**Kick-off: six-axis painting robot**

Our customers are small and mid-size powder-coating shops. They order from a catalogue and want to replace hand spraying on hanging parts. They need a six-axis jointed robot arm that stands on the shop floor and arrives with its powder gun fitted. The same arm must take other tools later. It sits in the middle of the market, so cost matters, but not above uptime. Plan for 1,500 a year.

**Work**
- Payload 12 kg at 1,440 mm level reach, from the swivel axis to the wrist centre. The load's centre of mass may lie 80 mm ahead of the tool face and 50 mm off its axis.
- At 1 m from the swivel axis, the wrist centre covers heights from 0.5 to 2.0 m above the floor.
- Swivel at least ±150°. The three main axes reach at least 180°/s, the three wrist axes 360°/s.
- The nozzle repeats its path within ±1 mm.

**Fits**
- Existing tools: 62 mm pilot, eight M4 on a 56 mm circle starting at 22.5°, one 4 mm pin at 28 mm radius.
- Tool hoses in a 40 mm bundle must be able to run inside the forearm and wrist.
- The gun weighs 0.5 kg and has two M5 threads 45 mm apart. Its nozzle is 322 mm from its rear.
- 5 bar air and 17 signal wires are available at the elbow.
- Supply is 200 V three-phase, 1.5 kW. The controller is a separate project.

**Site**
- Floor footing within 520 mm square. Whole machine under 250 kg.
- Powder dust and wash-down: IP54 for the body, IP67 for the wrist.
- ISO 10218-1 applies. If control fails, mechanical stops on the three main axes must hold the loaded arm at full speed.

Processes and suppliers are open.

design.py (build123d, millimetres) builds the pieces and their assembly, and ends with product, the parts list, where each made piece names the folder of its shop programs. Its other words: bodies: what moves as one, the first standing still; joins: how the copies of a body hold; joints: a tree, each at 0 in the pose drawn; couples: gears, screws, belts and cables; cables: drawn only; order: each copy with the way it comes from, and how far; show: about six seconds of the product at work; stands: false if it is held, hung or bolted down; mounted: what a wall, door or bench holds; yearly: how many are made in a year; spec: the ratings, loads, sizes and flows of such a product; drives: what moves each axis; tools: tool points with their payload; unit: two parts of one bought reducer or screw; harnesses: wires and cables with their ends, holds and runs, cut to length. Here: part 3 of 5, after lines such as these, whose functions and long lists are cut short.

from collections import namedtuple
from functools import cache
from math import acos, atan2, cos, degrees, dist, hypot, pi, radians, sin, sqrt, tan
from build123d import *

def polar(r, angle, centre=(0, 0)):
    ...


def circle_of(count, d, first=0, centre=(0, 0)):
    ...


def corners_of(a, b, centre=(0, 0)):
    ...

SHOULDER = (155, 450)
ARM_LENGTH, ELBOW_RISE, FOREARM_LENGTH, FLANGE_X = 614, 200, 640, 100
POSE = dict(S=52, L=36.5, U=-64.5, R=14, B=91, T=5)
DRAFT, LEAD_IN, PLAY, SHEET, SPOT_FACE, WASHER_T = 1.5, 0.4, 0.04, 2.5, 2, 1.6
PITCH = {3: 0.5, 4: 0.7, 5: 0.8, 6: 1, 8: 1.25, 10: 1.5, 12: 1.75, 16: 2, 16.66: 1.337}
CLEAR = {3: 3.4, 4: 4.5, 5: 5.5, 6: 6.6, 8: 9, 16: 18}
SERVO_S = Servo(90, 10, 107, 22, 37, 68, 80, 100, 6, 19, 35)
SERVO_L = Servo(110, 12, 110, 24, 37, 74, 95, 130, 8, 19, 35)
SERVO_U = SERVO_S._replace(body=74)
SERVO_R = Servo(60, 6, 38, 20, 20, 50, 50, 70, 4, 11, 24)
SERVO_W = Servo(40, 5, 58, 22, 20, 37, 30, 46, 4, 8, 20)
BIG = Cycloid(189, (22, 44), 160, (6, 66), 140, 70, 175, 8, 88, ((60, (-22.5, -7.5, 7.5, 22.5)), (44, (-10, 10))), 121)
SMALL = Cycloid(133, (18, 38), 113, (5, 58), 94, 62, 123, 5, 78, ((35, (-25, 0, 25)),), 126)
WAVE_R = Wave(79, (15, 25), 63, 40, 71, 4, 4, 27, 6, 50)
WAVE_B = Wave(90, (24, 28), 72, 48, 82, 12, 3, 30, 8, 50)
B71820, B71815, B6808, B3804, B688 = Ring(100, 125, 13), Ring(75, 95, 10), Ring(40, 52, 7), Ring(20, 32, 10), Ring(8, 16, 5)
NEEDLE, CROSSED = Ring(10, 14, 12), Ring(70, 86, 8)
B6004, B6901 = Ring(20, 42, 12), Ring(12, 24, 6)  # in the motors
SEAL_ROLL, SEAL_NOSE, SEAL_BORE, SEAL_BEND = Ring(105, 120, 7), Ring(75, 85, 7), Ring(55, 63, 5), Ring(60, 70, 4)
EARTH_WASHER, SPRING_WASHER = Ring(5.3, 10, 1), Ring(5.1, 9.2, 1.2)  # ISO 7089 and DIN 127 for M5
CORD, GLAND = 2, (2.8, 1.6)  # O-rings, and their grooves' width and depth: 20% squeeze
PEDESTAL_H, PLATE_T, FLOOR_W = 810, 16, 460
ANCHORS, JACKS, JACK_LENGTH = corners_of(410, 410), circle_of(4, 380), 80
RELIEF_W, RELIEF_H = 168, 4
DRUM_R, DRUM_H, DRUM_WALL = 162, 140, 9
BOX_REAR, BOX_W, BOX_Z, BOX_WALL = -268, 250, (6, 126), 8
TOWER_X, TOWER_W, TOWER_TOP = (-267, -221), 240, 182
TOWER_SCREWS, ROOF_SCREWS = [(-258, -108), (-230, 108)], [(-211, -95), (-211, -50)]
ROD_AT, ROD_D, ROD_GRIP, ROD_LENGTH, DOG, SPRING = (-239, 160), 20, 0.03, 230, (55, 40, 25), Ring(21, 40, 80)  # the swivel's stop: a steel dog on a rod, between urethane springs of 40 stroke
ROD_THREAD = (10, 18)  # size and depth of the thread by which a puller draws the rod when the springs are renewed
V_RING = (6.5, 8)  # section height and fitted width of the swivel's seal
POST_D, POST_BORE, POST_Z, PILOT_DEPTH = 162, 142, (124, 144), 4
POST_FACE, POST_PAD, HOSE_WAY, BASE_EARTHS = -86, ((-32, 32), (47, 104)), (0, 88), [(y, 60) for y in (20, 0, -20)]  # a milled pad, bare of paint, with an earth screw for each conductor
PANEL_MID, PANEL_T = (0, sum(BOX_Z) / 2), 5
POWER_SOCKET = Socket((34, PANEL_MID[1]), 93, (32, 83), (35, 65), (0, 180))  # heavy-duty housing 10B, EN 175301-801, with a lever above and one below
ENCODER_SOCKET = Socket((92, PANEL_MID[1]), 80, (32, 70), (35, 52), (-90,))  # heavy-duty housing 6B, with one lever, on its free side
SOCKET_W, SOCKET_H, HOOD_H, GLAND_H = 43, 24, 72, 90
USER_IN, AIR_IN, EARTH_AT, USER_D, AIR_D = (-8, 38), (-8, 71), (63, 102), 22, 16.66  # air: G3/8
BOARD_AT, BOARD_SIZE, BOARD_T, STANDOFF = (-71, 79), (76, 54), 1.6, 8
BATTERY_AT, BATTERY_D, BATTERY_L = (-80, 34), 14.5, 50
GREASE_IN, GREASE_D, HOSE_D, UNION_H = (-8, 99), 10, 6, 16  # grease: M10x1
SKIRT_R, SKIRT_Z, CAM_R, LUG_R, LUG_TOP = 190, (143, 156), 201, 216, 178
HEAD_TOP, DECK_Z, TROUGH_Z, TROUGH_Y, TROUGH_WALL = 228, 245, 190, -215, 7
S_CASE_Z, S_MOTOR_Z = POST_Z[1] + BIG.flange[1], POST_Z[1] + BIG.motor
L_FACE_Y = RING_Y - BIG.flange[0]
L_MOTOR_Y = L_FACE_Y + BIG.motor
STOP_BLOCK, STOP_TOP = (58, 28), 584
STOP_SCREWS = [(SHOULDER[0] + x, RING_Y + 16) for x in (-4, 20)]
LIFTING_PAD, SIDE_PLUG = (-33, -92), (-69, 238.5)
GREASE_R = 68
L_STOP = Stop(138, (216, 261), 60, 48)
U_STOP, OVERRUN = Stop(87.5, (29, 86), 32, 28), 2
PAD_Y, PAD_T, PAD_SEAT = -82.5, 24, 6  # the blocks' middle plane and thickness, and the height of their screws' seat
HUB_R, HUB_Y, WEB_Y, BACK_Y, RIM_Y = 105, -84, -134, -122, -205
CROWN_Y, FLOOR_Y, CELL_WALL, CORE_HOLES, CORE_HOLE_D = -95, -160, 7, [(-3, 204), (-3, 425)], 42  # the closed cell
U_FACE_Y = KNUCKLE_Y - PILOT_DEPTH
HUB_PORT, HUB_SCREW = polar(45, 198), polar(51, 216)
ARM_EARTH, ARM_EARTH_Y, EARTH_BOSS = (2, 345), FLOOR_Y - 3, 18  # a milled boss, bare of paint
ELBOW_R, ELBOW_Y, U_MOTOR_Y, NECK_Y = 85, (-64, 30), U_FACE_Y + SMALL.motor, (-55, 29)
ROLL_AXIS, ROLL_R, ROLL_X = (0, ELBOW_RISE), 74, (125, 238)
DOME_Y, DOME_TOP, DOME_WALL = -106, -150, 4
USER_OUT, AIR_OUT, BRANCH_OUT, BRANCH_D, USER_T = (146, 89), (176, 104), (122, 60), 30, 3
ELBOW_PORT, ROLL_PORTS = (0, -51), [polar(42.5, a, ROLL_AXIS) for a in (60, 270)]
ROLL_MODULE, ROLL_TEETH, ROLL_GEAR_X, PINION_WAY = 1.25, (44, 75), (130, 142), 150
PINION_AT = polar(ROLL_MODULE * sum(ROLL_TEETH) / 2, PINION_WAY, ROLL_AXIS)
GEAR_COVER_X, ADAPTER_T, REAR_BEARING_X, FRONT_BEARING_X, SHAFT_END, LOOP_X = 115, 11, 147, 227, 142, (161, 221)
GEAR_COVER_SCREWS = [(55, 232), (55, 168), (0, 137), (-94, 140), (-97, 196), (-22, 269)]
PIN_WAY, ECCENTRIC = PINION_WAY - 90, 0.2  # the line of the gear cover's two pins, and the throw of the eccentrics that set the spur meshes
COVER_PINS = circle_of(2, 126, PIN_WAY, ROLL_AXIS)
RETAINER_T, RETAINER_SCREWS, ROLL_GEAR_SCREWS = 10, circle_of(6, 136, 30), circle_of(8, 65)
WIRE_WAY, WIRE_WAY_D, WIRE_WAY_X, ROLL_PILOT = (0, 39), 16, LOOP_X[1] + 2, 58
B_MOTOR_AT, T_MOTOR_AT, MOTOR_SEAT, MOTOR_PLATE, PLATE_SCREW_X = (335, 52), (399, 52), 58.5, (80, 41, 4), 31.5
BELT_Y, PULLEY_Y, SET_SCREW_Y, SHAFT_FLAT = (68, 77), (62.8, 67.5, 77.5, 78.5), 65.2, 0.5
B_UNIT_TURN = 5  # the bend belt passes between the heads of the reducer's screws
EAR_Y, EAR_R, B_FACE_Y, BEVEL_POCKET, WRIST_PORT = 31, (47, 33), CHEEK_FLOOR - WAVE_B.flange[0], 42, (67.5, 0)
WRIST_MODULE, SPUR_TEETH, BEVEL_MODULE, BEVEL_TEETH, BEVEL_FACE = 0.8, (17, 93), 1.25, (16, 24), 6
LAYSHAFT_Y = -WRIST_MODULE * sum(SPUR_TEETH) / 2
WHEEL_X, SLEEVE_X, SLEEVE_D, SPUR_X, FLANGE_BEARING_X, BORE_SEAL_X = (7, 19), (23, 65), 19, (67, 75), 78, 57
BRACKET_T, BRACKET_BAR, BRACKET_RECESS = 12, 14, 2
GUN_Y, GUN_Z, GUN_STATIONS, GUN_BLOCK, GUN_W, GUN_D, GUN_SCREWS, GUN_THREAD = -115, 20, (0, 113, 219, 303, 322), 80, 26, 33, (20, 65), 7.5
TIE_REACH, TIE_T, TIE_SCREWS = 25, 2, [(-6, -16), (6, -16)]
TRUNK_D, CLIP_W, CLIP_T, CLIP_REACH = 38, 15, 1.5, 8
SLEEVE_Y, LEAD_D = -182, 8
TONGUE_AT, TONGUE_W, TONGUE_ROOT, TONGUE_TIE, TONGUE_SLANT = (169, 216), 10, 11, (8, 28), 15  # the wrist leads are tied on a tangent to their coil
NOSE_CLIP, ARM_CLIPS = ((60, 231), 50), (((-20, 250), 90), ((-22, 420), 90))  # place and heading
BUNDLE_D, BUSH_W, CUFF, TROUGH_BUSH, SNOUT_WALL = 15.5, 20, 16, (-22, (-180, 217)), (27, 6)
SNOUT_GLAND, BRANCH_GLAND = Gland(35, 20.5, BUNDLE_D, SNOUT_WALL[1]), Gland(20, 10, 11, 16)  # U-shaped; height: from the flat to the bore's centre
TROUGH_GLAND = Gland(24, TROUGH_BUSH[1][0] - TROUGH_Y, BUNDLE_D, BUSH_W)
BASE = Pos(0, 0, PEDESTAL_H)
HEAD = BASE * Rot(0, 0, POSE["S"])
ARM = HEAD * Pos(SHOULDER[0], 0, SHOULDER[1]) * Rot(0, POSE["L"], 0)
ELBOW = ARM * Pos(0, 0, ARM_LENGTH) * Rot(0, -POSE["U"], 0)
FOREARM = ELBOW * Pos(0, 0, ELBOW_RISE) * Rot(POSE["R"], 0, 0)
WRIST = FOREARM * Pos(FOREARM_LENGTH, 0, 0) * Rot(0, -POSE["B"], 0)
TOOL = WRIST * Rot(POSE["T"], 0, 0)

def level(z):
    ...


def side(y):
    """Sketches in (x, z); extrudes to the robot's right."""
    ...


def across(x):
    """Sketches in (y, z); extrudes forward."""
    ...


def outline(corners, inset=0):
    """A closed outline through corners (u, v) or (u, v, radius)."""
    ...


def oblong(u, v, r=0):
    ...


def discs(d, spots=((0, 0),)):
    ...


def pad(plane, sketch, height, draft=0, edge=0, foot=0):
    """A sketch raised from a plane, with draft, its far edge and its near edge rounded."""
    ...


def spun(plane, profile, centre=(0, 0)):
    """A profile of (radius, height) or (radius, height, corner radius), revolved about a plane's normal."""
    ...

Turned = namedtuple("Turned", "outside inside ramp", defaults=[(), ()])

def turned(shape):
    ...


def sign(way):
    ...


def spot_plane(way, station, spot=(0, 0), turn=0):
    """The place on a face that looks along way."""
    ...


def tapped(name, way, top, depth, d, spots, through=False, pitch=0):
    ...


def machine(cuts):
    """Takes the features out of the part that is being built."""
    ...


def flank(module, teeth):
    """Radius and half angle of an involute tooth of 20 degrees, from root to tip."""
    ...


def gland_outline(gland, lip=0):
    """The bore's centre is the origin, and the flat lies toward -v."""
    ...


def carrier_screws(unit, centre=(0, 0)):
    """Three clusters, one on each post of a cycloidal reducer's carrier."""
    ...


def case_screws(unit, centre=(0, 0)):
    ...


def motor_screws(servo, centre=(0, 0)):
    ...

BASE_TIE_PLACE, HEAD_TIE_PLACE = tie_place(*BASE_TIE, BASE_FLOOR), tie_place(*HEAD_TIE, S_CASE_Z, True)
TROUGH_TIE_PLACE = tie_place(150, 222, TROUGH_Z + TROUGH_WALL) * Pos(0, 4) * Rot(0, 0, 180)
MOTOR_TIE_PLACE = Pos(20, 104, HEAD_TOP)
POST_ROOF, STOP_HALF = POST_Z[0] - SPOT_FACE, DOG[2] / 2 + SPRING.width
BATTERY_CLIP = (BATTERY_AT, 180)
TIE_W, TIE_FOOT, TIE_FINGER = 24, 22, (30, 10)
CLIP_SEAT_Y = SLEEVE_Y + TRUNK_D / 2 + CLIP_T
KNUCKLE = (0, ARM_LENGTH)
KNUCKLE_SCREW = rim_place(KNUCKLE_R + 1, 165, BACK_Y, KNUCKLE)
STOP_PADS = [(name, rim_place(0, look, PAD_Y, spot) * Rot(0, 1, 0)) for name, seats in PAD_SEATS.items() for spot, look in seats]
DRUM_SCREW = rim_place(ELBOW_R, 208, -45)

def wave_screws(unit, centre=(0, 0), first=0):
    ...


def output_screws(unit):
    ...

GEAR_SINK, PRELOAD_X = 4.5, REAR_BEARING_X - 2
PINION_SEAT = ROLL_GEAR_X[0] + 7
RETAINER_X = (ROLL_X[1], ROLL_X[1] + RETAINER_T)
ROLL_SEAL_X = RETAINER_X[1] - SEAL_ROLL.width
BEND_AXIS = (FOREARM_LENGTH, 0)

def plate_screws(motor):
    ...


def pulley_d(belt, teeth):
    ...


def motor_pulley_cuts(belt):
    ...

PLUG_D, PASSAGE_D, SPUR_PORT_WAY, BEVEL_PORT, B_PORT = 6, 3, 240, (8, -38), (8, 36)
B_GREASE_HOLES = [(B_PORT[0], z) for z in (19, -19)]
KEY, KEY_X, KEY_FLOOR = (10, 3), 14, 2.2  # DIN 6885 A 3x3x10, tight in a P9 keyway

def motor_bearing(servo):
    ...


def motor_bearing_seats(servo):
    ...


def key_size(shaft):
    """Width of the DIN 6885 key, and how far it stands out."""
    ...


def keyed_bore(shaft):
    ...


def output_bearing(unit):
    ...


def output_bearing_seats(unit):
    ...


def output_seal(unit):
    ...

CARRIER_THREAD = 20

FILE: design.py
def make_reducer_carrier(unit):
    with BuildPart() as carrier:
        size, (low, high) = output_bearing(unit), output_bearing_seats(unit)
        add(turned(Turned([(unit.carrier - PLAY, 0, low), (size.bore, low, high + size.width), (size.bore + 6, high + size.width, unit.length)])))
        add(spun(level(low), [(size.bore / 2 + 3, 0), (unit.carrier, 0), (unit.carrier, -1), (size.bore / 2 + 3, -1)]), mode=Mode.SUBTRACT)
        r = unit.carrier / 2 - 3
        add(spun(level(0), [(r - 0.7 * CORD, 0), (r + 0.7 * CORD, 0), (r + 0.7 * CORD, 0.8 * CORD), (r - 0.7 * CORD, 0.8 * CORD)]), mode=Mode.SUBTRACT)
        extrude(discs(22), unit.length, mode=Mode.SUBTRACT)
        add(pad(level(unit.motor - 45), discs(35), 45), mode=Mode.SUBTRACT)
        extrude(discs(unit.carrier / 6, circle_of(3, 0.6 * unit.carrier, 90)), unit.length, mode=Mode.SUBTRACT)  # crank bores
        extrude(discs(8, carrier_screws(unit)), CARRIER_THREAD, mode=Mode.SUBTRACT)
    return carrier.part


INPUT_GEAR_END = 63


def make_input_gear():
    """Drawn in the motor's frame."""
    with BuildPart() as gear:
        add(turned(Turned([(32, 7, 43), (20, 43, INPUT_GEAR_END)], [(CLEAR[6], 7, INPUT_GEAR_END)])))
        extrude(keyed_bore(SERVO_S.shaft), SERVO_S.shaft_length, mode=Mode.SUBTRACT)
    return gear.part


def flexspline_profile(unit, play):
    r, top = unit.output / 2 - PLAY / 2 + play, unit.flange[1] - 5 + play
    return [(0, 0), (r - LEAD_IN, 0), (r, LEAD_IN), (r, 6 - play), (r + 4, 6 - play), (r + 4, 10 + play), (r + 1, 10 + play), (r + 1, top), (0, top)]


def make_wave_case(unit):
    with BuildPart() as case:
        add(turned(Turned([(unit.spigot - PLAY, 3.5, unit.flange[0]), (unit.d, *unit.flange)])))
        add(spun(level(0), flexspline_profile(unit, 0.05)), mode=Mode.SUBTRACT)
        add(pad(level(unit.flange[1]), discs(unit.spigot - 7), -2.2), mode=Mode.SUBTRACT)
        extrude(discs(20 + 2 * PLAY), unit.flange[1], mode=Mode.SUBTRACT)
        extrude(discs(CLEAR[unit.screw], wave_screws(unit)), unit.flange[1], mode=Mode.SUBTRACT)
    return case.part


OUTPUT_THREAD = 7


def make_flexspline(unit):
    with BuildPart() as cup:
        add(spun(level(0), flexspline_profile(unit, 0)))
        add(pad(level(9), discs(unit.output), 30), mode=Mode.SUBTRACT)
        extrude(discs(10), 9, mode=Mode.SUBTRACT)
        if unit is WAVE_B:
            extrude(discs(PASSAGE_D + 1, B_GREASE_HOLES), 9, mode=Mode.SUBTRACT)
        extrude(discs(5, output_screws(unit)), OUTPUT_THREAD, mode=Mode.SUBTRACT)
    return cup.part


R_MOTOR_Z = WAVE_R.flange[1] + ADAPTER_T
R_SHAFT_END = R_MOTOR_Z - SERVO_R.shaft_length


def make_roll_wave_generator():
    top = WAVE_R.flange[1] - 5.05
    with BuildPart() as plug:
        add(turned(Turned([(WAVE_R.output - 0.2, R_SHAFT_END - 2, top), (20, top, top + 8)])))
        extrude(level(R_SHAFT_END) * keyed_bore(SERVO_R.shaft), R_MOTOR_Z, mode=Mode.SUBTRACT)
        extrude(discs(CLEAR[4]), R_MOTOR_Z, mode=Mode.SUBTRACT)
    return plug.part


def make_bend_wave_generator():
    top, r = WAVE_B.flange[1] - 5.05, SERVO_W.shaft / 2
    with BuildPart() as plug:
        add(turned(Turned([(12, 9.1, top - 8), (WAVE_B.output - 0.2, top - 8, top), (20, top, PULLEY_Y[1] - B_FACE_Y), (2 * r, PULLEY_Y[1] - B_FACE_Y, PULLEY_Y[2] - B_FACE_Y)])))
        add(pad(level(PULLEY_Y[1] - B_FACE_Y), oblong((r - SHAFT_FLAT, r), (-r, r)), 20), mode=Mode.SUBTRACT)
    return plug.part


def make_bevel(teeth, mate, span, hub, bore):
    """A straight bevel gear with its apex at z = 0, a tooth on +x; the pinion has a D-shaped bore, the wheel a keyway."""
    m, cone = BEVEL_MODULE, atan2(teeth, mate)
    r, z, virtual = m * teeth / 2, m * mate / 2, teeth / cos(cone)
    toe = 1 - BEVEL_FACE / hypot(r, z)

    def on_back_cone(radius, angle):
        u, v = polar(radius, angle)
        return Vector(r + (u - m * virtual / 2) * cos(cone), v, z - (u - m * virtual / 2) * sin(cone))

    rows = flank(m, virtual)
    root, under = on_back_cone(rows[0][0], 0), on_back_cone(rows[0][0] - m / 2, 0)
    rows = [(rows[0][0] - m / 4, rows[0][1]), *rows[-3:]]
    heel = [on_back_cone(radius, angle) for radius, angle in rows] + [on_back_cone(radius, -angle) for radius, angle in rows[::-1]]
    tooth = Solid.make_loft([Wire.make_polygon([p * k for p in heel]) for k in (toe, 1)], ruled=True)
    back = min(root.Z + 3, span[1] - 0.3)
    with BuildPart() as gear:
        add(spun(level(0), [(0, span[0]), (under.X * toe * 0.96, span[0]), (root.X * toe * 0.98, root.Z * toe * 0.98), (root.X * 1.02, root.Z * 1.02), (root.X * 1.02, back), (hub / 2, back), (hub / 2, span[1]), (0, span[1])]))
        with PolarLocations(0, teeth):
            add(tooth)
        with BuildSketch():
            Circle(bore / 2)
            if teeth < mate:
                add(oblong((bore / 2 - SHAFT_FLAT, bore), (-bore, bore)), mode=Mode.SUBTRACT)
            else:
                add(oblong((0, KEY_FLOOR + KEY[1] + 0.2), (-KEY[1] / 2, KEY[1] / 2)))
        extrude(amount=span[1], mode=Mode.SUBTRACT)
    return gear.part

def make_belt(size):
    """The belt's back, from the driven pulley at the origin to the motor on +x."""
    span = dist(size.motor, BEND_AXIS)
    with BuildPart() as belt:
        with BuildSketch():
            for grow, mode in ((size.back, Mode.ADD), (0, Mode.SUBTRACT)):
                small, big = [pulley_d(size, teeth) / 2 + grow for teeth in size.teeth]
                a = degrees(acos((big - small) / span))
                with BuildLine():
                    ThreePointArc(polar(big, a), (-big, 0), polar(big, -a))
                    Line(polar(big, -a), polar(small, -a, (span, 0)))
                    ThreePointArc(polar(small, -a, (span, 0)), (span + small, 0), polar(small, a, (span, 0)))
                    Line(polar(small, a, (span, 0)), polar(big, a))
                make_face(mode=mode)
        extrude(amount=BELT_Y[1] - BELT_Y[0])
    return belt.part


def make_bearing_ring(size, outer):
    split = size.bore + (size.d - size.bore) / 3
    with BuildPart() as ring:
        with BuildSketch():
            Circle((size.d if outer else split) / 2)
            Circle((split + 0.1 if outer else size.bore) / 2, mode=Mode.SUBTRACT)
        extrude(amount=size.width)
        with Locations((0, 0, size.width / 2)):  # the row of balls or rollers
            Torus(split / 2, (size.d - size.bore) / 8 + 0.05 * outer, mode=Mode.SUBTRACT if outer else Mode.ADD)
    return ring.part


def make_lip_seal(size):  # as fitted: when free, its lip is smaller and its rim larger
    r, big, w = size.bore / 2, size.d / 2, size.width
    with BuildPart() as seal:
        add(spun(level(0), [(big, 0), (big, w), (r + 0.8, w), (r, 0.3 * w), (r + 0.6, 0.1 * w), (r + 1.4, 0.3 * w), (r + 1.8, w - 1.2), (big - 1.2, w - 1.2), (big - 1.2, 0)]))
    return seal.part


END_CAP_W = 4


def make_end_cap(d):  # as fitted: when free, its rubber rim is larger
    with BuildPart() as cap:
        add(turned(Turned([(d, -END_CAP_W, 0)])))
        add(pad(level(-1.5), discs(d - 3), -END_CAP_W), mode=Mode.SUBTRACT)
    return cap.part


def make_o_ring(middle):
    with BuildPart() as ring:
        Torus(middle / 2, CORD / 2)
    return ring.part


CAP_HEAD = {3: (5.5, 2.5), 4: (7, 3), 5: (8.5, 4), 6: (10, 5), 8: (13, 6), 10: (16, 8), 12: (18, 10), 16: (24, 14)}


def hexagon(across_flats):
    with BuildSketch() as sketch:
        RegularPolygon(across_flats / 2, 6, major_radius=False)
    return sketch.sketch


def make_screw(standard, d, length):
    (head, key), r, tip = CAP_HEAD[d], d / 2, min(0.12 * d, 0.6)
    top, crown = {"ISO4762": (d, [(r, 0), (head / 2, 0), (head / 2, 0.9 * d), (0.45 * head, d)]),
                  "ISO7380": (0.55 * d, [(r, 0), (0.95 * d, 0), (0.95 * d, 0.1 * d), (0.75 * d, 0.4 * d), (0.4 * d, 0.55 * d)]),
                  "ISO10642": (0, [(r, -0.62 * d), (1.12 * d, 0)]),
                  "ISO4026": (0, [(r, 0)])}[standard]
    with BuildPart() as screw:
        add(spun(level(0), [(0, -length), (r - tip, -length), (r, tip - length), *crown, (0, top)]))
        extrude(level(top) * hexagon(key if standard == "ISO4762" else d / 2 + 0.5 * (standard != "ISO4026")), -0.5 * d, mode=Mode.SUBTRACT)
    return screw.part


def make_washer(bore, d, t):
    with BuildPart() as washer:
        extrude(discs(d), t)
        extrude(discs(bore), t, mode=Mode.SUBTRACT)
    return washer.part


def make_pin(d, length):
    with BuildPart() as pin:
        add(turned(Turned([(d, 0, length)])))
    return pin.part


def make_stop_rod():
    d, depth = ROD_THREAD
    with BuildPart() as rod:
        add(make_pin(ROD_D + ROD_GRIP, ROD_LENGTH))
        machine([tapped("puller", "+Z", ROD_LENGTH, depth, d, [(0, 0)])])
    return rod.part


def make_anchor():
    """What stands above the floor of an M16 anchor, with its washer and nut."""
    with BuildPart() as anchor:
        add(turned(Turned([(16, 0, PLATE_T), (30, PLATE_T, PLATE_T + 3), (16, PLATE_T + 3, PLATE_T + 26)])))
        extrude(level(PLATE_T + 3) * hexagon(24), 14)
    return anchor.part


def make_nut(d, across_flats, height):
    r, corner = across_flats / 2, 0.6 * across_flats
    with BuildPart() as nut:
        extrude(hexagon(across_flats), height)
        add(spun(level(0), [(d / 2, 0), (r, 0), (corner, height / 4), (corner, 3 * height / 4), (r, height), (d / 2, height)]), mode=Mode.INTERSECT)
    return nut.part


def make_grease_plug():
    with BuildPart() as plug:
        add(turned(Turned([(10, -8, 0)])))
        extrude(hexagon(5), -4, mode=Mode.SUBTRACT)
    return plug.part


def make_finger_sleeve():
    """Drawn in the tie bracket's frame; it keeps the swivel loop from chafing."""
    (length, height), wall = TIE_FINGER, 1.5
    y, z = (-TIE_T, 0), (TIE_REACH - height / 2, TIE_REACH + height / 2)
    with BuildPart() as sleeve:
        add(pad(across(-TIE_W / 2), oblong((y[0] - wall, y[1] + wall), (z[0] - wall, z[1] + wall), wall), TIE_W / 2 - length - wall))
        add(pad(across(-length), oblong(y, z), length), mode=Mode.SUBTRACT)
    return sleeve.part


def make_grease_union():
    with BuildPart() as union:
        add(turned(Turned([(GREASE_D, -8, UNION_H)], [(4, -8, UNION_H)])))
        extrude(hexagon(13) - discs(GREASE_D - 1), 8)
    return union.part


def make_buffer(d, height):
    with BuildPart() as buffer:
        add(spun(level(0), [(0, -9), (3, -9), (3, 0), (d / 2, 0), (d / 2, height, height / 3), (0, height)]))
    return buffer.part


def make_stop_pad(stop):
    with BuildPart() as block:
        with BuildSketch():
            RectangleRounded(PAD_T, stop.width, 1)
            Circle(CLEAR[6] / 2, mode=Mode.SUBTRACT)
        extrude(amount=stop.length)
        extrude(level(PAD_SEAT) * discs(CAP_HEAD[6][0] + 0.5), stop.length, mode=Mode.SUBTRACT)
    return block.part


def make_standoff():
    with BuildPart() as post:
        extrude(hexagon(5.5), STANDOFF)
        extrude(discs(3), -PANEL_T)
        add(pad(level(STANDOFF), discs(3), -6), mode=Mode.SUBTRACT)
    return post.part


def make_clip(d):
    """A P-clip on z = 0 round a bundle along x; its screw lies toward -y."""
    with BuildPart() as clip:
        with BuildSketch(across(0)):
            add(discs(d + 2 * CLIP_T, [(0, d / 2 + CLIP_T)]))
            add(oblong((-d / 2 - CLIP_REACH - 6, 0), (0, 2 * CLIP_T)))
            add(discs(d, [(0, d / 2 + CLIP_T)]), mode=Mode.SUBTRACT)
        extrude(amount=CLIP_W / 2, both=True)
        extrude(discs(CLEAR[5], [(0, -d / 2 - CLIP_REACH)]), 2 * CLIP_T, mode=Mode.SUBTRACT)
    return clip.part


def make_grommet(d, bore, grip, lips):
    r, lip = d / 2, d / 2 + 1.2
    with BuildPart() as grommet:
        add(spun(level(0), [(bore / 2, -2), (lip, -2, 1), (lip, 0), (r, 0), (r, grip), (lip, grip), (lip, grip + 2, 1), (bore / 2, grip + 2)] if lips else [(bore / 2, 0), (r, 0), (r, grip), (bore / 2, grip)]))
    return grommet.part


ROLL_BUSH_W = 12


def make_roll_bush():  # it is laid round the threaded harness and pushed home from the loop's room; its collar is its stop and its grip
    with BuildPart() as bush:
        add(turned(Turned([(WIRE_WAY_D + 3, -2, 0), (WIRE_WAY_D, 0, ROLL_BUSH_W)], [(LEAD_D, -2, ROLL_BUSH_W)])))
    return bush.part


def make_gland(gland, lip):  # as fitted: when free, it is larger and its bore smaller
    with BuildPart() as grommet:
        extrude(gland_outline(gland), gland.grip)
        if lip:
            add([pad(level(z), gland_outline(gland, lip), 2 * lip) for z in (-2 * lip, gland.grip)])
        Cylinder(gland.bore / 2, 3 * gland.width, mode=Mode.SUBTRACT)
    return grommet.part


def make_v_ring():
    """Drawn in the base's frame: it is stretched onto the drum, and its lip runs on the underside of the head's skirt."""
    (height, width), top = V_RING, SKIRT_Z[0]
    low, high = [DRUM_R - (z - RELIEF_H) * tan(radians(1)) for z in (top - width, top - 3.5)]
    with BuildPart() as ring:
        add(spun(level(top), [(low, -width), (low + height - 1, -width), (low + height - 1, -4.6), (high + 1.6, -4), (high + height, -0.6), (high + height - 0.4, 0.2), (high, -3.5)]))
    return ring.part


INSERT_DEPTH, LEVER_T = 14, 1.2


def locking_lever(span, length):
    """A bail whose two cheeks hook over the hood's pegs; its grip stands off the housing toward +y."""
    end, top = length / 2, SOCKET_H + 14
    cheek = outline([(end - 27, 9, 5), (end - 10, 9, 5), (end + 17, top - 12, 3), (end + 17, top, 3), (end - 24, top, 6)])
    with BuildPart() as lever:
        add([pad(across(way * span / 2), cheek, way * LEVER_T) for way in (1, -1)])
        add(pad(across(-span / 2), oblong((end + 11, end + 16), (top - 11, top - 1), 2), span))
    return lever.part


def make_panel_socket(socket):
    with BuildPart() as housing:
        with BuildSketch():
            RectangleRounded(SOCKET_W, socket.length, 4)
            add(discs(CLEAR[4], corners_of(*socket.screws)), mode=Mode.SUBTRACT)
        extrude(amount=4)
        with BuildSketch():
            RectangleRounded(SOCKET_W, socket.length - 20, 5)
        extrude(amount=SOCKET_H)
        with BuildSketch():
            RectangleRounded(socket.window[0] - 1, socket.window[1] - 1, 3)
        extrude(amount=-INSERT_DEPTH)
        for turn in socket.levers:
            sides = (SOCKET_W, socket.length - 20)
            add(Rot(0, 0, turn) * locking_lever(*(sides[::-1] if turn % 180 else sides)))
    return housing.part


GLAND_DROP = 10


def make_hood(socket):
    half = socket.length / 2 - 10
    with BuildPart() as hood:
        add(pad(level(SOCKET_H), oblong((-SOCKET_W / 2, SOCKET_W / 2), (-half, half), 6), HOOD_H - SOCKET_H, edge=5))
        with Locations((0, GLAND_DROP, HOOD_H)):
            add(pad(level(0), hexagon(29), 9))
            add(pad(level(0), discs(27), GLAND_H - HOOD_H, edge=4))
    return hood.part


BULKHEAD_REAR = 14


def make_bulkhead(d, front, bore):
    """A fitting with its collar on z = 0 and its thread through the plate."""
    with BuildPart() as fitting:
        add(turned(Turned([(d, -BULKHEAD_REAR, front)])))
        extrude(hexagon(d + 4 + 4 * bool(bore)), front - 2 if bore else 4)
        if bore:
            Cylinder(bore / 2, 3 * front, mode=Mode.SUBTRACT)
        else:
            add(pad(level(8), discs(d + 4), front - 7, edge=2))  # dust cap
    return fitting.part


def make_panel_nut(d):
    with BuildPart() as nut:
        extrude(hexagon(d + 4), -4)
        extrude(discs(d), -4, mode=Mode.SUBTRACT)
    return nut.part


# Powder gun: rear at z = 0, nozzle toward +z, +y up. The duct runs through all of it; the cascade lies above it in the barrel.
DUCT_D, NIPPLE, GUN_SOCKET, GUN_AIR = 8, (0, -2.5), (0, 9), (0, 20, 14)


def make_gun_body():
    half = GUN_W / 2
    with BuildPart() as body:
        add(pad(level(0), oblong((-half, half), (-half, half + 2), 5), GUN_BLOCK, foot=2))
        add(turned(Turned([(GUN_D - 3, GUN_BLOCK, GUN_STATIONS[1])])))
        add(pad(level(0), discs(11, [NIPPLE]), -16))
        add(pad(level(0), discs(10, [GUN_SOCKET]), -6))
        add(pad(side(half), oblong((-4, 4), (GUN_AIR[2], GUN_AIR[2] + 12), 1.5), half - GUN_AIR[1] - 8, edge=1))  # elbow for the rinsing air
        with BuildSketch(level(-16)):
            add(discs(DUCT_D, [NIPPLE]))
        extrude(amount=GUN_STATIONS[2], mode=Mode.SUBTRACT)
        add(pad(across(-half), discs(5, [(0, s) for s in GUN_SCREWS]), GUN_THREAD), mode=Mode.SUBTRACT)
    return body.part


def make_gun_cascade():
    with BuildPart() as cascade:
        add(pad(level(GUN_STATIONS[1]), discs(11, [GUN_SOCKET]), 95))
    return cascade.part


def make_gun_barrel():
    with BuildPart() as barrel:
        add(turned(Turned([(GUN_D, *GUN_STATIONS[1:3])])))
        extrude(discs(DUCT_D, [NIPPLE]), GUN_STATIONS[2], mode=Mode.SUBTRACT)
        add(make_gun_cascade(), mode=Mode.SUBTRACT)
    return barrel.part


def make_gun_nut():
    start, end = GUN_STATIONS[2:4]
    r = GUN_D / 2 + 1
    with BuildPart() as nut:
        add(spun(level(0), [(9, start), (r + 1, start), (r + 1, start + 5), (r, start + 6), (r, start + 48, 90), (9.5, end), (5, end)]))
    return nut.part


def make_gun_nozzle():
    start, end = GUN_STATIONS[3:]
    with BuildPart() as nozzle:
        add(spun(level(0), [(5, start), (8.5, start), (8.5, end, 7), (0, end), (0, end - 3), (5, end - 3, 4)]))
        with Locations((0, 0, end)):
            Box(2, 20, 14, mode=Mode.SUBTRACT)  # fan slot
        with Locations((0, 0, start + 2)):
            Box(1.5, 12, 4)
        add(pad(level(start + 2), discs(0.8), end - start - 1))  # needle electrode
    return nozzle.part


# ================================================================ Parts list
BLUE, BLACK = "#1446c8 paint", "black paint"
IRON, CAST_ALLOY, BAR_ALLOY, SHEET_ALLOY, MILD, C45, ALLOY_STEEL = "ductile iron", "aluminium A356", "aluminium 6061-T6", "aluminium 5052-H32", "mild steel S235", "steel C45", "alloy steel 42CrMo4"
PIECES = {name: {"folder": name.lower().replace(" ", "_"), "material": material, "finish": finish} for names, material, finish in (
    (("Floor plate", "Column", "Top plate"), MILD, BLACK),
    (("Base", "Turning head"), IRON, BLUE),  # EN-GJS-500-7: the blow of the swivel's stop goes through the tower and the upright
    (("Lower arm", "Elbow housing", "Cable dome", "Gear cover", "Forearm", "Wrist body"), CAST_ALLOY, BLUE),
    (("Tower lid", "Connector plate", "Deck cover", "Side cover", "Harness cover", "User plate"), MILD, BLUE),
    (("Right forearm cover", "Left forearm cover", "Battery cover"), SHEET_ALLOY, BLUE),
    (("Roll retainer", "Nose cap"), BAR_ALLOY, BLUE),
    (("Motor adapter", "Bend motor pulley", "Flange motor pulley", "Bend pulley", "Flange pulley", "Cheek cap"), BAR_ALLOY, "aluminium"),
    (("Tie bracket", "Lead tongue", "Lead guard", "Motor plate", "Bend belt guide", "Flange belt guide"), MILD, "zinc steel"),
    (("Pinion shim",), "stainless steel 304", "steel"),
    (("Roll shaft", "Preload ring", "Eccentric pin", "Trunnion", "Mesh spacer", "Layshaft sleeve", "Tool flange"), C45, "blackened steel"),
    (("Roll gear", "Roll pinion", "Input shaft", "Flange gear"), ALLOY_STEEL, "steel"),
    (("Layshaft",), "case-hardening steel 16MnCr5", "steel"),
    (("Battery board",), "FR4", "green plastic"),
    (("Gun bracket", "Stop dog"), C45, "zinc steel"),
) for name in names}
PIECES["Bend motor pulley"]["set"] = PIECES["Flange motor pulley"]["set"] = True


def buy(name, what, finish, material, grams, threads=()):
    PIECES[name] = {"bought": what, "finish": finish, "material": material, "grams": grams, **({"threads": list(threads)} if threads else {})}


def thread(d, start, end, male=False, pitch=0):
    return {"male": male, "d": d, "pitch": pitch or PITCH[d], "from": list(start), "to": list(end)}


for name, servo, rating, grams in (
    ("Swivel", SERVO_S, "0.5 kW 2.9 Nm", (2230, 830, 600, 200)), ("Shoulder", SERVO_L, "1 kW 6.4 Nm", (3740, 1490, 950, 250)), ("Elbow", SERVO_U, "0.5 kW 2.4 Nm", (1530, 580, 600, 200)),
    ("Roll", SERVO_R, "200 W 0.64 Nm", (520, 200, 280, 80)), ("Wrist", SERVO_W, "150 W 0.48 Nm", (380, 140, 150, 50)),
):
    what = f"AC servo motor 200 V {rating}, frame {servo.frame}, {5000 if servo.frame > 60 else 6000} rpm at most, with shaft seal, 24 V spring brake and absolute encoder"
    end_thread = [] if servo is SERVO_W else [thread(key_size(servo.shaft)[0], (0, 0, servo.shaft_length), (0, 0, servo.shaft_length - 16))]
    for part, mass in zip(("stator", "rotor", "brake", "encoder"), grams):
        buy(f"{name} {part}", what, "steel" if part == "rotor" else BLACK, "steel", mass, end_thread * (part == "rotor"))
    for ring in ("inner", "outer"):
        buy(f"{name} motor bearing {ring}", what, "steel", "steel", {B6004: 34, B6901: 5, B688: 2}[motor_bearing(servo)])
for name, unit, what, grams in (("Main", BIG, "cycloidal reducer 121:1, 600 Nm rated, with angular-contact main bearings and lip seal", (2900, 5200, 190)),
                                ("Elbow", SMALL, "cycloidal reducer 126:1, 245 Nm rated, with angular-contact main bearings and lip seal", (1280, 2080, 105))):
    buy(f"{name} reducer case", what, "blackened steel" if unit is BIG else BLUE, "steel", grams[0])
    buy(f"{name} reducer carrier", what, "steel", "steel", grams[1], [thread(8, (*spot, 0), (*spot, CARRIER_THREAD)) for spot in carrier_screws(unit)])
    for ring in ("inner", "outer"):
        buy(f"{name} output bearing {ring}", what, "steel", "steel", grams[2])
    buy(f"{name} reducer seal", what, "black rubber", "rubber NBR", unit.carrier // 4)
    buy(f"{name} input gear", what, "steel", "steel", 200)
    buy(f"{name} case O-ring", f"O-ring {unit.spigot - 4}x{CORD} NBR", "black rubber", "rubber NBR", 2)
    buy(f"{name} carrier O-ring", f"O-ring {unit.carrier - 8}x{CORD} NBR", "black rubber", "rubber NBR", 2)
for name, unit, what, grams in (("Roll", WAVE_R, "strain wave reducer size 17, 50:1, 21 Nm rated, with crossed-roller bearing", (400, 130, 80)),
                                ("Bend", WAVE_B, "strain wave reducer size 20, 50:1, 33 Nm rated, with crossed-roller bearing, input shaft and two grease holes", (460, 180, 130))):
    buy(f"{name} circular spline", what, "blackened steel", "steel", grams[0])
    buy(f"{name} flexspline", what, "steel", "steel", grams[1], [thread(5, (*spot, 0), (*spot, OUTPUT_THREAD)) for spot in output_screws(unit)])
    buy(f"{name} wave generator", what, "steel", "steel", grams[2])
for name, what, grams in (("Front roll bearing", "angular-contact ball bearing 71820 AC, sealed, 100x125x13", 310), ("Rear roll bearing", "angular-contact ball bearing 71815 AC, sealed, 75x95x10", 150),
                          ("Trunnion bearing", "ball bearing 6808-2RS 40x52x7", 33), ("Pinion bearing", "double-row angular-contact ball bearing 3804-2RS 20x32x10", 24),
                          ("Small bearing", "ball bearing 688-2RS 8x16x5", 4), ("Flange bearing", "crossed-roller bearing RA7008 70x86x8", 100)):
    buy(f"{name} inner", what, "steel", "steel", 0.45 * grams)
    buy(f"{name} outer", what, "steel", "steel", 0.55 * grams)
for name, size in (("Roll seal", SEAL_ROLL), ("Nose seal", SEAL_NOSE), ("Bore seal", SEAL_BORE), ("Trunnion seal", SEAL_BEND)):
    buy(name, "radial lip seal {}x{}x{} NBR".format(*size), "black rubber", "rubber NBR", size.d // 6)
for name, what, finish, material, grams, *threads in (
    ("Bevel pinion", f"stock bevel gear, module {BEVEL_MODULE}, {BEVEL_TEETH[0]} teeth, case-hardened and lapped", "steel", "steel", 9),
    ("Bevel wheel", f"stock bevel gear, module {BEVEL_MODULE}, {BEVEL_TEETH[1]} teeth, case-hardened and lapped", "steel", "steel", 34),
    ("Needle bearing", "drawn-cup needle bearing HK1012 10x14x12", "steel", "steel", 5),
    ("Wheel key", "parallel key DIN 6885 A 3x3x10", "steel", "steel", 0.7),
    ("Bend belt", "toothed belt 740-5GT-9", "black rubber", "rubber CR", 27),
    ("Flange belt", "toothed belt 657-3GT-9", "black rubber", "rubber CR", 15),
    ("Bevel room cap", f"sealing end cap {BEVEL_POCKET}x4 NBR", "black rubber", "rubber NBR", 6),
    ("Layshaft cap", f"sealing end cap {SLEEVE_D}x4 NBR", "black rubber", "rubber NBR", 1),
    ("Grease plug", "socket plug DIN 906 M10x1", "brass", "steel", 4, thread(10, (0, 0, 0), (0, 0, -8), True, 1)),
    ("Grease union", "push-in union M10x1 for 6 mm tube", "brass", "brass", 12, thread(GREASE_D, (0, 0, 0), (0, 0, -8), True, 1)),
    ("Grease inlet", "bulkhead grease nipple M10x1 with check valve, for 6 mm tube", "brass", "brass", 22, thread(GREASE_D, (0, 0, 0), (0, 0, -BULKHEAD_REAR), True, 1)),
    ("Grease inlet nut", "panel nut M10x1", "brass", "brass", 3, thread(GREASE_D, (0, 0, 0), (0, 0, -4), pitch=1)),
    ("Finger sleeve", "rubber cap for flat bar 10x2", "black rubber", "rubber NBR", 1),
    ("Hose bush", "rubber cable bush 16/6", "black rubber", "rubber NBR", 3),
    ("Motor O-ring", f"O-ring {SERVO_S.pilot}x{CORD} NBR", "black rubber", "rubber NBR", 1),
    ("Shoulder motor O-ring", f"O-ring {SERVO_L.pilot}x{CORD} NBR", "black rubber", "rubber NBR", 1),
    ("Nose O-ring", f"O-ring {CROSSED.d}x{CORD} NBR", "black rubber", "rubber NBR", 1),
    ("Deck buffer", "rubber buffer 30x10 with M6 stud", "dark grey rubber", "rubber NR", 16, thread(6, (0, 0, 0), (0, 0, -9), True)),
    *[(f"{name} stop pad", f"urethane block {stop.width}x{PAD_T}x{stop.length}, 95 Shore A, counterbored for M6", BLUE.replace("paint", "plastic"), "TPU", grams) for name, stop, grams in (("Shoulder", L_STOP, 78), ("Elbow", U_STOP, 24))],
    ("Stop spring", "urethane spring 40x21x80, 95 Shore A", "black rubber", "TPU", 88),
    ("Stop rod", f"hardened and ground pin {ROD_D} p6 x {ROD_LENGTH} with M{ROD_THREAD[0]} puller thread", "steel", "steel", 556, thread(ROD_THREAD[0], (0, 0, ROD_LENGTH), (0, 0, ROD_LENGTH - ROD_THREAD[1]))),
    ("Swivel seal", "V-ring VL-325 NBR", "black rubber", "rubber NBR", 35),
    ("Core cap", f"sealing end cap {CORE_HOLE_D}x4 NBR", BLUE, "rubber NBR", 6),
    ("Earth spring washer", "spring lock washer DIN 127 B5", "zinc steel", "steel", 0.4),
    ("Seat washer", "hardened washer ISO 7092 8, 300 HV", BLUE, "steel", 1.5),
    ("Trunk bush", f"slit rubber cable bush {TRUNK_D}/{BUNDLE_D}", "black rubber", "rubber NBR", 24),
    ("Snout grommet", f"slit U-shaped cable grommet {SNOUT_GLAND.width}/{SNOUT_GLAND.bore}", "black rubber", "rubber EPDM", 24),
    ("Trough grommet", f"slit U-shaped cable grommet {TROUGH_GLAND.width}/{TROUGH_GLAND.bore}", "black rubber", "rubber EPDM", 28),
    ("Deck grommet", f"slit U-shaped cable grommet {BRANCH_GLAND.width}/{BRANCH_GLAND.bore}", "black rubber", "rubber EPDM", 5),
    ("Anchor", "chemical floor anchor M16 with washer and nut", "zinc steel", "steel", 110),
    ("Stand-off", "hexagon spacer M3x8 male-female", "brass", "brass", 2, thread(3, (0, 0, 0), (0, 0, -PANEL_T), True), thread(3, (0, 0, STANDOFF), (0, 0, STANDOFF - 6))),
    ("Trunk clip", f"P-clip DIN 3016 {TRUNK_D}x{CLIP_W}", "zinc steel", "steel", 18),
    ("Battery clip", f"P-clip DIN 3016 14x{CLIP_W}", "zinc steel", "steel", 10),
    ("Battery", "lithium battery ER14505 3.6 V, not rechargeable, with lead", "white plastic", "steel", 19),
    ("Branch grommet", f"slit rubber grommet {BRANCH_D}/9", "black rubber", "rubber EPDM", 5),
    ("Roll bush", f"slit rubber cable bush {WIRE_WAY_D}/{LEAD_D} with collar", "black rubber", "rubber NBR", 3),
    ("Power socket", "heavy-duty connector 10B, 42 poles 10 A 250 V, housing and hood", "aluminium", "aluminium", 160),
    ("Power hood", "heavy-duty connector 10B, 42 poles 10 A 250 V, housing and hood", "aluminium", "aluminium", 210),
    ("Encoder socket", "heavy-duty connector 6B, 24 poles 10 A 250 V, housing and hood", "aluminium", "aluminium", 130),
    ("Encoder hood", "heavy-duty connector 6B, 24 poles 10 A 250 V, housing and hood", "aluminium", "aluminium", 180),
    ("User socket", "circular panel connector, shell 20, 17 poles, with cap", "aluminium", "aluminium", 45, thread(USER_D, (0, 0, 0), (0, 0, -BULKHEAD_REAR), True, 1)),
    ("User socket nut", "panel nut M22x1", "zinc steel", "steel", 6, thread(USER_D, (0, 0, 0), (0, 0, -4), pitch=1)),
    ("Air port", "bulkhead union G3/8 for 6 mm tube", "brass", "brass", 35, thread(AIR_D, (0, 0, 0), (0, 0, -BULKHEAD_REAR), True)),
    ("Air port nut", "panel nut G3/8", "brass", "brass", 4, thread(AIR_D, (0, 0, 0), (0, 0, -4))),
):
    buy(name, what, finish, material, grams, threads)
GUN_NAME = "automatic corona powder gun 100 kV with fan nozzle"
buy("Gun body", GUN_NAME, "aluminium", "aluminium", 200, [thread(5, (-GUN_W / 2, 0, s), (GUN_THREAD - GUN_W / 2, 0, s)) for s in GUN_SCREWS])
for name, finish, grams in (("Gun barrel", "#f2b616 plastic", 110), ("Gun cascade", "dark grey plastic", 90), ("Gun nut", "black plastic", 70), ("Gun nozzle", "white plastic", 8)):
    buy(name, GUN_NAME, finish, "acetal (POM)", grams)
PIECES.update({"Foot dowel": {"bought": "ISO2338 12x40"}, "Tool pin": {"bought": "ISO2338 4x8"}, "Earth washer": {"bought": "ISO7089 M5"}, "Cover washer": {"bought": "ISO7089 M4", "finish": BLUE},
               "Pivot pin": {"bought": "ISO2338 8x20"}, "Wrist plug": {"bought": "ISO4026 M6x6", "finish": "blackened steel"}, "Layshaft washer": {"bought": "ISO7089 M6"}, "Layshaft nut": {"bought": "ISO4032 M6"},
               "Lock nut": {"bought": "ISO4035 M12", "finish": "blackened steel"}})

# ================================================================ Copies, in the order of assembly
# Earth screws have spring washers and levelling screws lock nuts. Every other screw and plug is set in thread-locking sealant, which also shuts the tapped holes that run through into grease and belt rooms.
# Liquid gasket lies under the connector and user plates, the battery, deck, side, gear and forearm covers, the cable dome, roll retainer, strain-wave units, trunnion and cheek cap. Neither film is drawn
PLACES, BODIES, JOINS = {}, {"base": []}, []


def point(frame, *at):
    return [round(v, 3) for v in (frame * Pos(*at)).position]


def heading(frame, *way):
    return [round(v, 6) for v in ((frame * Pos(*way)).position - frame.position).normalized()]


def shift(frame, *by):
    return [round(v, 3) for v in (frame * Pos(*by)).position - frame.position]


def copy_of(piece, body, place):
    PLACES.setdefault(piece, []).append(place)
    BODIES.setdefault(body, []).append(f"{piece}-{len(PLACES[piece])}")
    return BODIES[body][-1]


def step(names, place, way, travel):
    """What is put comes from way: a direction in place, or +1 or -1 along its z."""
    return {"put": list(names), "from": heading(place, *(way if isinstance(way, tuple) else (0, 0, way))), "travel": travel}


def put(piece, body, place, way=1, travel=40, **joins):
    name = copy_of(piece, body, place)
    JOINS.extend([name, other, kind] for kind, other in joins.items())
    return step([name], place, way, travel)


def group(name, steps, place, way, travel):
    return [{"group": name, "steps": steps}, step(["@" + name], place, way, travel)]


def screws(kind, d, length, body, frame, way, station, spots):
    standard, finish = {"Cap": ("ISO4762", "blackened steel"), "Painted": ("ISO4762", BLUE), "Earth": ("ISO4762", "zinc steel"), "Button": ("ISO7380", "zinc steel"), "Cover": ("ISO7380", BLUE), "Sunk": ("ISO10642", BLUE), "Set": ("ISO4026", "blackened steel")}[kind]
    piece, places = f"{kind} screw M{d}x{length}", [frame * spot_plane(way, station, spot) for spot in spots]
    PIECES[piece] = {"bought": f"{standard} M{d}x{length}", "finish": finish}
    return step([copy_of(piece, body, place) for place in places], places[0], 1, length + 2)


def plug(body, frame, way, station, spot):
    return put("Grease plug", body, frame * spot_plane(way, station + sign(way), spot), travel=10)


def bearing(name, inner_body, outer_body, place, way, shaft, seat=None, travel=30):
    """A ring is pressed where its shaft or seat is named, by a tool that bears on that ring; else it is a slip fit."""
    rings = [copy_of(name + " inner", inner_body, place), copy_of(name + " outer", outer_body, place)]
    JOINS.extend([ring, other, "press"] for ring, other in zip(rings, (shaft, seat)) if other)
    return step(rings, place, way, travel)


def motor(name, servo, body, rotor_body, place):
    parts = [copy_of(name + " stator", body, place), copy_of(name + " rotor", rotor_body, place), copy_of(name + " brake", body, place * Pos(0, 0, -servo.body)),
             copy_of(name + " encoder", body, place * Pos(0, 0, -servo.body - servo.brake))]
    parts += [copy_of(f"{name} motor bearing {ring}", on, place * Pos(0, 0, z)) for z in motor_bearing_seats(servo) for ring, on in (("inner", rotor_body), ("outer", body))]
    return step(parts, place, -1, 40)


def main_motor(name, servo, size, body, rotor_body, place, screw_length):
    """The input gear is keyed and screwed to the shaft; then the motor is eased into mesh."""
    built = [motor(name, servo, body, rotor_body, place), put(size + " input gear", rotor_body, place), screws("Cap", 6, 40, rotor_body, place, "+Z", INPUT_GEAR_END, [(0, 0)]),
             put("Shoulder motor O-ring" if servo is SERVO_L else "Motor O-ring", body, place * Pos(0, 0, GLAND[1] / 2), travel=70)]
    return [*group(name.lower() + " motor", built, place, -1, 75), screws("Cap", servo.screw, screw_length, body, place, "-Z", -servo.flange, motor_screws(servo))]


def reducer(name, size, unit, case_body, case, carrier_body, carrier, screw_length):
    parts = [copy_of(size + " reducer case", case_body, case), copy_of(size + " reducer carrier", carrier_body, carrier), copy_of(size + " reducer seal", case_body, case * spot_plane("-Z", unit.case[0] + output_seal(unit).width))]
    parts += [copy_of(f"{size} output bearing {ring}", on, case * Pos(0, 0, z)) for z in output_bearing_seats(unit) for ring, on in (("inner", carrier_body), ("outer", case_body))]
    built = [step(parts, case, -1, 40),
             put(size + " case O-ring", case_body, case * Pos(0, 0, unit.case[1] - 8)), put(size + " carrier O-ring", carrier_body, carrier * Pos(0, 0, 0.4 * CORD), -1)]
    return [*group(name + " reducer", built, case, -1, 80), screws("Painted", unit.screw, screw_length, case_body, case, "-Z", unit.flange[0], case_screws(unit))]


def carrier_bolts(length, y, spots):
    """Class 12.9 at 25 kN each, on hardened washers: their friction carries twice the joint's peak torque."""
    washers = [copy_of("Seat washer", "lower arm", ARM * spot_plane("-Y", y, spot)) for spot in spots]
    return [*[step([washer], ARM, (0, -1, 0), 20) for washer in washers], screws("Painted", 8, length, "lower arm", ARM, "-Y", y - WASHER_T, spots)]


def tie_bracket(body, place):
    return [put("Tie bracket", body, place, travel=30), screws("Cap", 4, 8, body, place, "+Z", TIE_T, TIE_SCREWS)]


def clip_screw(d, body, place):
    return screws("Cap", 5, 12, body, place, "+Z", 2 * CLIP_T, [(0, -d / 2 - CLIP_REACH)])


def trunk_clip(number, body, place):
    """The clip squeezes a slit bush onto the bundle."""
    built = [put("Trunk clip", body, place), put("Trunk bush", body, along(place, -BUSH_W / 2, (0, TRUNK_D / 2 + CLIP_T)), clamp=f"Trunk clip-{number}")]
    return [*group(f"trunk clip {number}", built, place, 1, 30), clip_screw(TRUNK_D, body, place)]


def bulkhead(piece, body, place, plate):
    return [put(piece, body, place, travel=20), put(piece + " nut", body, place * Pos(0, 0, -plate), -1, 20)]


def set_screws(body, place, cuts, length):
    return [screws("Set", cut.d, length, body, place, cut.way, SERVO_W.shaft / 2 - flat + length, cut.spots) for cut, flat in zip(cuts, (SHAFT_FLAT, 0))]


def belt_motor(name, size, body, place, set_screw):
    built = [motor("Wrist", SERVO_W, "forearm", body, place), put("Motor plate", "forearm", place), screws("Cap", 4, 8, "forearm", place, "-Z", -SERVO_W.flange, motor_screws(SERVO_W)),
             *group(name.lower() + " motor pulley", [put(name + " motor pulley", body, place * Pos(0, 0, -MOTOR_SEAT)),
                                                     put(name + " belt guide", body, place * Pos(0, 0, PULLEY_Y[2] - MOTOR_SEAT), travel=10, stake=name + " motor pulley-1")], place, 1, 25),
             *set_screws(body, place * Pos(0, 0, -MOTOR_SEAT), motor_pulley_cuts(size), set_screw)]
    return [*group(name.lower() + " motor", built, place, 1, 125), screws("Button", 4, 12, "forearm", place, "+Z", MOTOR_PLATE[2], plate_screws((0, 0)))]


def belt(piece, y, motor_at):
    turn = degrees(atan2(motor_at[1], motor_at[0] - FOREARM_LENGTH))
    return {"put": [copy_of(piece, "forearm", FOREARM * spot_plane("-Y", y, BEND_AXIS, turn))], "in_place": "wound"}


def earth_screw(body, place):
    """One protective conductor to a screw, locked by a spring washer (EN 60204-1)."""
    plain, spring = EARTH_WASHER.width, SPRING_WASHER.width
    return [put("Earth washer", body, place, travel=4), put("Earth spring washer", body, place * Pos(0, 0, plain), travel=4), screws("Earth", 5, 10, body, place, "+Z", plain + spring, [(0, 0)])]


def meshed(wheel_turn, way, teeth):
    """The turn of a pinion that stands toward way from its wheel."""
    return (way + 180 - (wheel_turn - way) * teeth[1] / teeth[0] + 180 / teeth[0]) % (360 / teeth[0])


def along(frame, x=0, spot=(0, 0), turn=0):
    return frame * spot_plane("+X", x, spot, turn)


GROUND = Pos(0, 0, 0)
ROLL_PINION_TURN, LAYSHAFT_TURN = meshed(POSE["R"], PINION_WAY, ROLL_TEETH), meshed(POSE["T"], 180, SPUR_TEETH)
INPUT_TURN = 180 / BEVEL_TEETH[0] - (LAYSHAFT_TURN - 180) * BEVEL_TEETH[1] / BEVEL_TEETH[0]
S_MOTOR, L_MOTOR, U_MOTOR = HEAD * spot_plane("-Z", S_MOTOR_Z, turn=-90), HEAD * spot_plane("-Y", L_MOTOR_Y, SHOULDER, 180), ELBOW * spot_plane("-Y", U_MOTOR_Y, turn=90)
R_UNIT, B_UNIT = ELBOW * spot_plane("-X", ROLL_GEAR_X[0], PINION_AT), FOREARM * spot_plane("+Y", B_FACE_Y, BEND_AXIS, -B_UNIT_TURN)
R_MOTOR = along(ELBOW, ROLL_GEAR_X[0] - R_MOTOR_Z, PINION_AT, -90)
B_MOTOR, T_MOTOR = FOREARM * spot_plane("+Y", MOTOR_SEAT, B_MOTOR_AT, 180), FOREARM * spot_plane("-Y", -MOTOR_SEAT, T_MOTOR_AT)
R_PINION, T_LAYSHAFT, T_INPUT = along(ELBOW, 0, PINION_AT, ROLL_PINION_TURN), along(WRIST, 0, (LAYSHAFT_Y, 0), LAYSHAFT_TURN), WRIST * spot_plane("-Y", 0, turn=INPUT_TURN)
ROLL_FIXED, PANEL = along(ELBOW, 0, ROLL_AXIS), along(BASE, BOX_REAR - PANEL_T)
TRUNNION_PLACE, CHEEK, SLEEVE_PLACE = WRIST * spot_plane("-Y", 0), FOREARM * spot_plane("-Y", 0, BEND_AXIS), along(WRIST, 0, (LAYSHAFT_Y, 0))
STOP_PLACE, B_PULLEY = BASE * spot_plane("+Y", 0, ROD_AT), B_UNIT * Pos(0, 0, -B_FACE_Y)
BRACKET = along(TOOL, FLANGE_X - BRACKET_RECESS)
GUN = TOOL * spot_plane("-Y", GUN_Y, (FLANGE_X - BRACKET_RECESS + BRACKET_T + GUN_W / 2, GUN_Z))
SOCKETS = {name: PANEL * spot_plane("-Z", 0, socket.at) for name, socket in (("Power", POWER_SOCKET), ("Encoder", ENCODER_SOCKET))}
TRUNK_CLIPS = [("head", HEAD * spot_plane("-Y", CLIP_SEAT_Y, *NOSE_CLIP)), *[("lower arm", ARM * spot_plane("-Y", CLIP_SEAT_Y, *at)) for at in ARM_CLIPS]]
BATTERY_COVER = PANEL * Pos(0, 0, -PANEL_T)
TONGUE_PLACE, BATTERY_CLIP_PLACE = ELBOW * spot_plane("+Y", DOME_Y - TIE_T, TONGUE_AT, -90), BATTERY_COVER * spot_plane("+Z", PANEL_T, *BATTERY_CLIP)

BATTERY = along(BATTERY_CLIP_PLACE, -BATTERY_L / 2, (0, BATTERY_D / 2 + CLIP_T))
BOARD, USER_FACE = BATTERY_COVER * Pos(*BOARD_AT, PANEL_T + STANDOFF), NECK_Y[1] + USER_T

PEDESTAL_STEPS = [
    put("Floor plate", "base", GROUND),
    put("Column", "base", Pos(0, 0, PLATE_T), weld="Floor plate-1"),  # MAG fillet welds
    put("Top plate", "base", BASE * Pos(0, 0, -PLATE_T), weld="Column-1"),
    step([copy_of("Lock nut", "base", Pos(*spot, PLATE_T)) for spot in JACKS], GROUND, 1, 10),
    screws("Cap", 12, JACK_LENGTH, "base", GROUND, "+Z", JACK_LENGTH, JACKS),  # levelling screws: their tips bear on the floor
    step([copy_of("Anchor", "base", Pos(*spot)) for spot in ANCHORS], GROUND, 1, 30),
]
SWIVEL_STEPS = [
    put("Base", "base", BASE),
    *tie_bracket("base", BASE * BASE_TIE_PLACE),
    put("Finger sleeve", "base", BASE * BASE_TIE_PLACE, (-1, 0, 0), 20, press="Tie bracket-1"),
    put("Grease union", "base", BASE * spot_plane("-Z", POST_ROOF), travel=10),
    put("Hose bush", "base", along(BASE, POST_FACE, HOSE_WAY), -1, 20, press="Base-1"),
    *[each for spot in BASE_EARTHS for each in earth_screw("base", BASE * spot_plane("-X", POST_FACE, spot))],
    step([copy_of("Stop spring", "base", STOP_PLACE * Pos(0, 0, z)) for z in (-STOP_HALF, DOG[2] / 2)], BASE, 1, 50),
    put("Stop dog", "base", STOP_PLACE, (0, -1, 0), 50),
    put("Stop rod", "base", STOP_PLACE * Pos(0, 0, TOWER_W / 2 - ROD_LENGTH), travel=ROD_LENGTH + 5, press="Base-1"),
    {"put": put("Swivel seal", "base", BASE, press="Base-1")["put"], "in_place": "opened"},
    put("Tower lid", "base", BASE * Pos(0, 0, TOWER_TOP)),
    screws("Cover", 5, 10, "base", BASE, "+Z", TOWER_TOP + SHEET, TOWER_SCREWS),
    screws("Cover", 5, 10, "base", BASE, "+Z", BOX_Z[1], ROOF_SCREWS),
    *group("head", [
        put("Turning head", "head", HEAD),
        *tie_bracket("head", HEAD * HEAD_TIE_PLACE),
        put("Finger sleeve", "head", HEAD * HEAD_TIE_PLACE, (-1, 0, 0), 20, press="Tie bracket-2"),
        *reducer("swivel", "Main", BIG, "head", HEAD * Pos(0, 0, POST_Z[1]), "base", BASE * Pos(0, 0, POST_Z[1]), 35),
    ], HEAD, 1, 60),
    screws("Cap", 8, 35, "base", BASE, "-Z", POST_Z[0], carrier_screws(BIG)),
]
SHOULDER_STEPS = [
    *tie_bracket("head", HEAD * TROUGH_TIE_PLACE),
    *tie_bracket("head", HEAD * MOTOR_TIE_PLACE),
    plug("head", HEAD, "+Z", HEAD_TOP, (0, GREASE_R)),
    plug("head", HEAD, "+Y", L_MOTOR_Y, polar(GREASE_R, 0, SHOULDER)),
    screws("Cap", 10, 16, "head", HEAD, "+Z", HEAD_TOP + 30, [LIFTING_PAD]),
    screws("Cover", 5, 10, "head", HEAD, "+Z", STOP_TOP, STOP_SCREWS),
    *reducer("shoulder", "Main", BIG, "head", HEAD * spot_plane("+Y", L_FACE_Y, SHOULDER), "lower arm", ARM * spot_plane("+Y", L_FACE_Y, turn=180), 35),
    *main_motor("Swivel", SERVO_S, "Main", "head", "S rotor", S_MOTOR, 20),
    *main_motor("Shoulder", SERVO_L, "Main", "head", "L rotor", L_MOTOR, 25),
    *group("lower arm", [
        put("Lower arm", "lower arm", ARM),
        *[put("Core cap", "lower arm", ARM * spot_plane("+Y", CROWN_Y - 1, spot), travel=10, press="Lower arm-1") for spot in CORE_HOLES],
        *[put(name + " stop pad", "lower arm", ARM * place, travel=12) for name, place in STOP_PADS],
        *[screws("Painted", 6, 16, "lower arm", ARM * place, "+Z", PAD_SEAT, [(0, 0)]) for _, place in STOP_PADS],
        screws("Painted", 6, 10, "lower arm", ARM, "-Y", WEB_Y, [HUB_SCREW]),
        screws("Cover", 5, 10, "lower arm", ARM * KNUCKLE_SCREW, "+Z", 0, [(0, 0)]),
    ], ARM, (0, -1, 0), 40),
    *carrier_bolts(60, WEB_Y + SPOT_FACE, carrier_screws(BIG)),
    plug("lower arm", ARM, "-Y", WEB_Y, HUB_PORT),
    plug("lower arm", ARM, "-Y", WEB_Y, KNUCKLE),
    *earth_screw("lower arm", ARM * spot_plane("-Y", ARM_EARTH_Y, ARM_EARTH)),
]
ROLL_DRIVE_STEPS = [
    put("Gear cover", "elbow", along(ELBOW)),
    *[plug("elbow", ELBOW, "-X", GEAR_COVER_X, spot) for spot in ROLL_PORTS],
    put("Bore seal", "elbow", ROLL_FIXED * spot_plane("-Z", ROLL_X[0]), -1, press="Gear cover-1"),
    step([copy_of("Roll circular spline", "elbow", R_UNIT), copy_of("Roll flexspline", "R pinion", R_UNIT * Rot(0, 0, -ROLL_PINION_TURN)), copy_of("Roll wave generator", "R rotor", R_UNIT * Rot(0, 0, 90))], R_UNIT, 1, 30),
    put("Roll pinion", "R pinion", R_PINION),
    screws("Cap", 5, 12, "R pinion", R_PINION, "+Z", PINION_SEAT, output_screws(WAVE_R)),
    put("Motor adapter", "elbow", R_MOTOR, -1),
    screws("Cap", 4, 30, "elbow", R_MOTOR, "-Z", 0, wave_screws(WAVE_R)),
    motor("Roll", SERVO_R, "elbow", "R rotor", R_MOTOR),
    screws("Cap", 4, 16, "elbow", R_MOTOR, "-Z", -SERVO_R.flange, motor_screws(SERVO_R)),
    screws("Cap", 4, 12, "R rotor", R_UNIT, "-Z", R_SHAFT_END - 2, [(0, 0)]),
]
ELBOW_STEPS = [
    put("Elbow housing", "elbow", ELBOW),
    plug("elbow", ELBOW, "+Y", U_MOTOR_Y, ELBOW_PORT),
    put("Lead tongue", "elbow", TONGUE_PLACE, -1),
    screws("Cap", 4, 8, "elbow", TONGUE_PLACE, "-Z", 0, TIE_SCREWS),
    screws("Cover", 5, 10, "elbow", ELBOW * DRUM_SCREW, "+Z", 0, [(0, 0)]),
    *group("roll shaft", [
        put("Roll shaft", "forearm", along(FOREARM)),
        bearing("Front roll bearing", "forearm", "elbow", ROLL_FIXED * Pos(0, 0, FRONT_BEARING_X), -1, "Roll shaft-1", "Elbow housing-1", 110),
    ], ROLL_FIXED, 1, 110),
    bearing("Rear roll bearing", "forearm", "elbow", ROLL_FIXED * Pos(0, 0, REAR_BEARING_X), -1, "Roll shaft-1", "Elbow housing-1", 40),
    put("Preload ring", "forearm", along(FOREARM, PRELOAD_X), -1),
    put("Roll retainer", "elbow", ROLL_FIXED),
    screws("Cap", 4, 12, "elbow", ROLL_FIXED, "+Z", RETAINER_X[1] - 5, RETAINER_SCREWS),
    put("Roll seal", "elbow", ROLL_FIXED * Pos(0, 0, ROLL_SEAL_X), press="Roll retainer-1"),
    put("Roll gear", "forearm", along(FOREARM), -1),
    screws("Cap", 4, 16, "forearm", along(FOREARM), "-Z", ROLL_GEAR_X[0] + GEAR_SINK, ROLL_GEAR_SCREWS),
    put("Pivot pin", "elbow", along(ELBOW, GEAR_COVER_X, COVER_PINS[0]), -1, press="Elbow housing-1"),
    put("Eccentric pin", "elbow", along(ELBOW, 0, COVER_PINS[1], PIN_WAY), -1),
    *group("roll drive", ROLL_DRIVE_STEPS, ROLL_FIXED, -1, 30),
    screws("Painted", 5, 20, "elbow", ELBOW, "-X", GEAR_COVER_X, GEAR_COVER_SCREWS),
    *reducer("elbow", "Elbow", SMALL, "elbow", ELBOW * spot_plane("+Y", U_FACE_Y), "lower arm", ARM * spot_plane("+Y", U_FACE_Y, KNUCKLE, 180), 30),
    *main_motor("Elbow", SERVO_U, "Elbow", "elbow", "U rotor", U_MOTOR, 20),
]
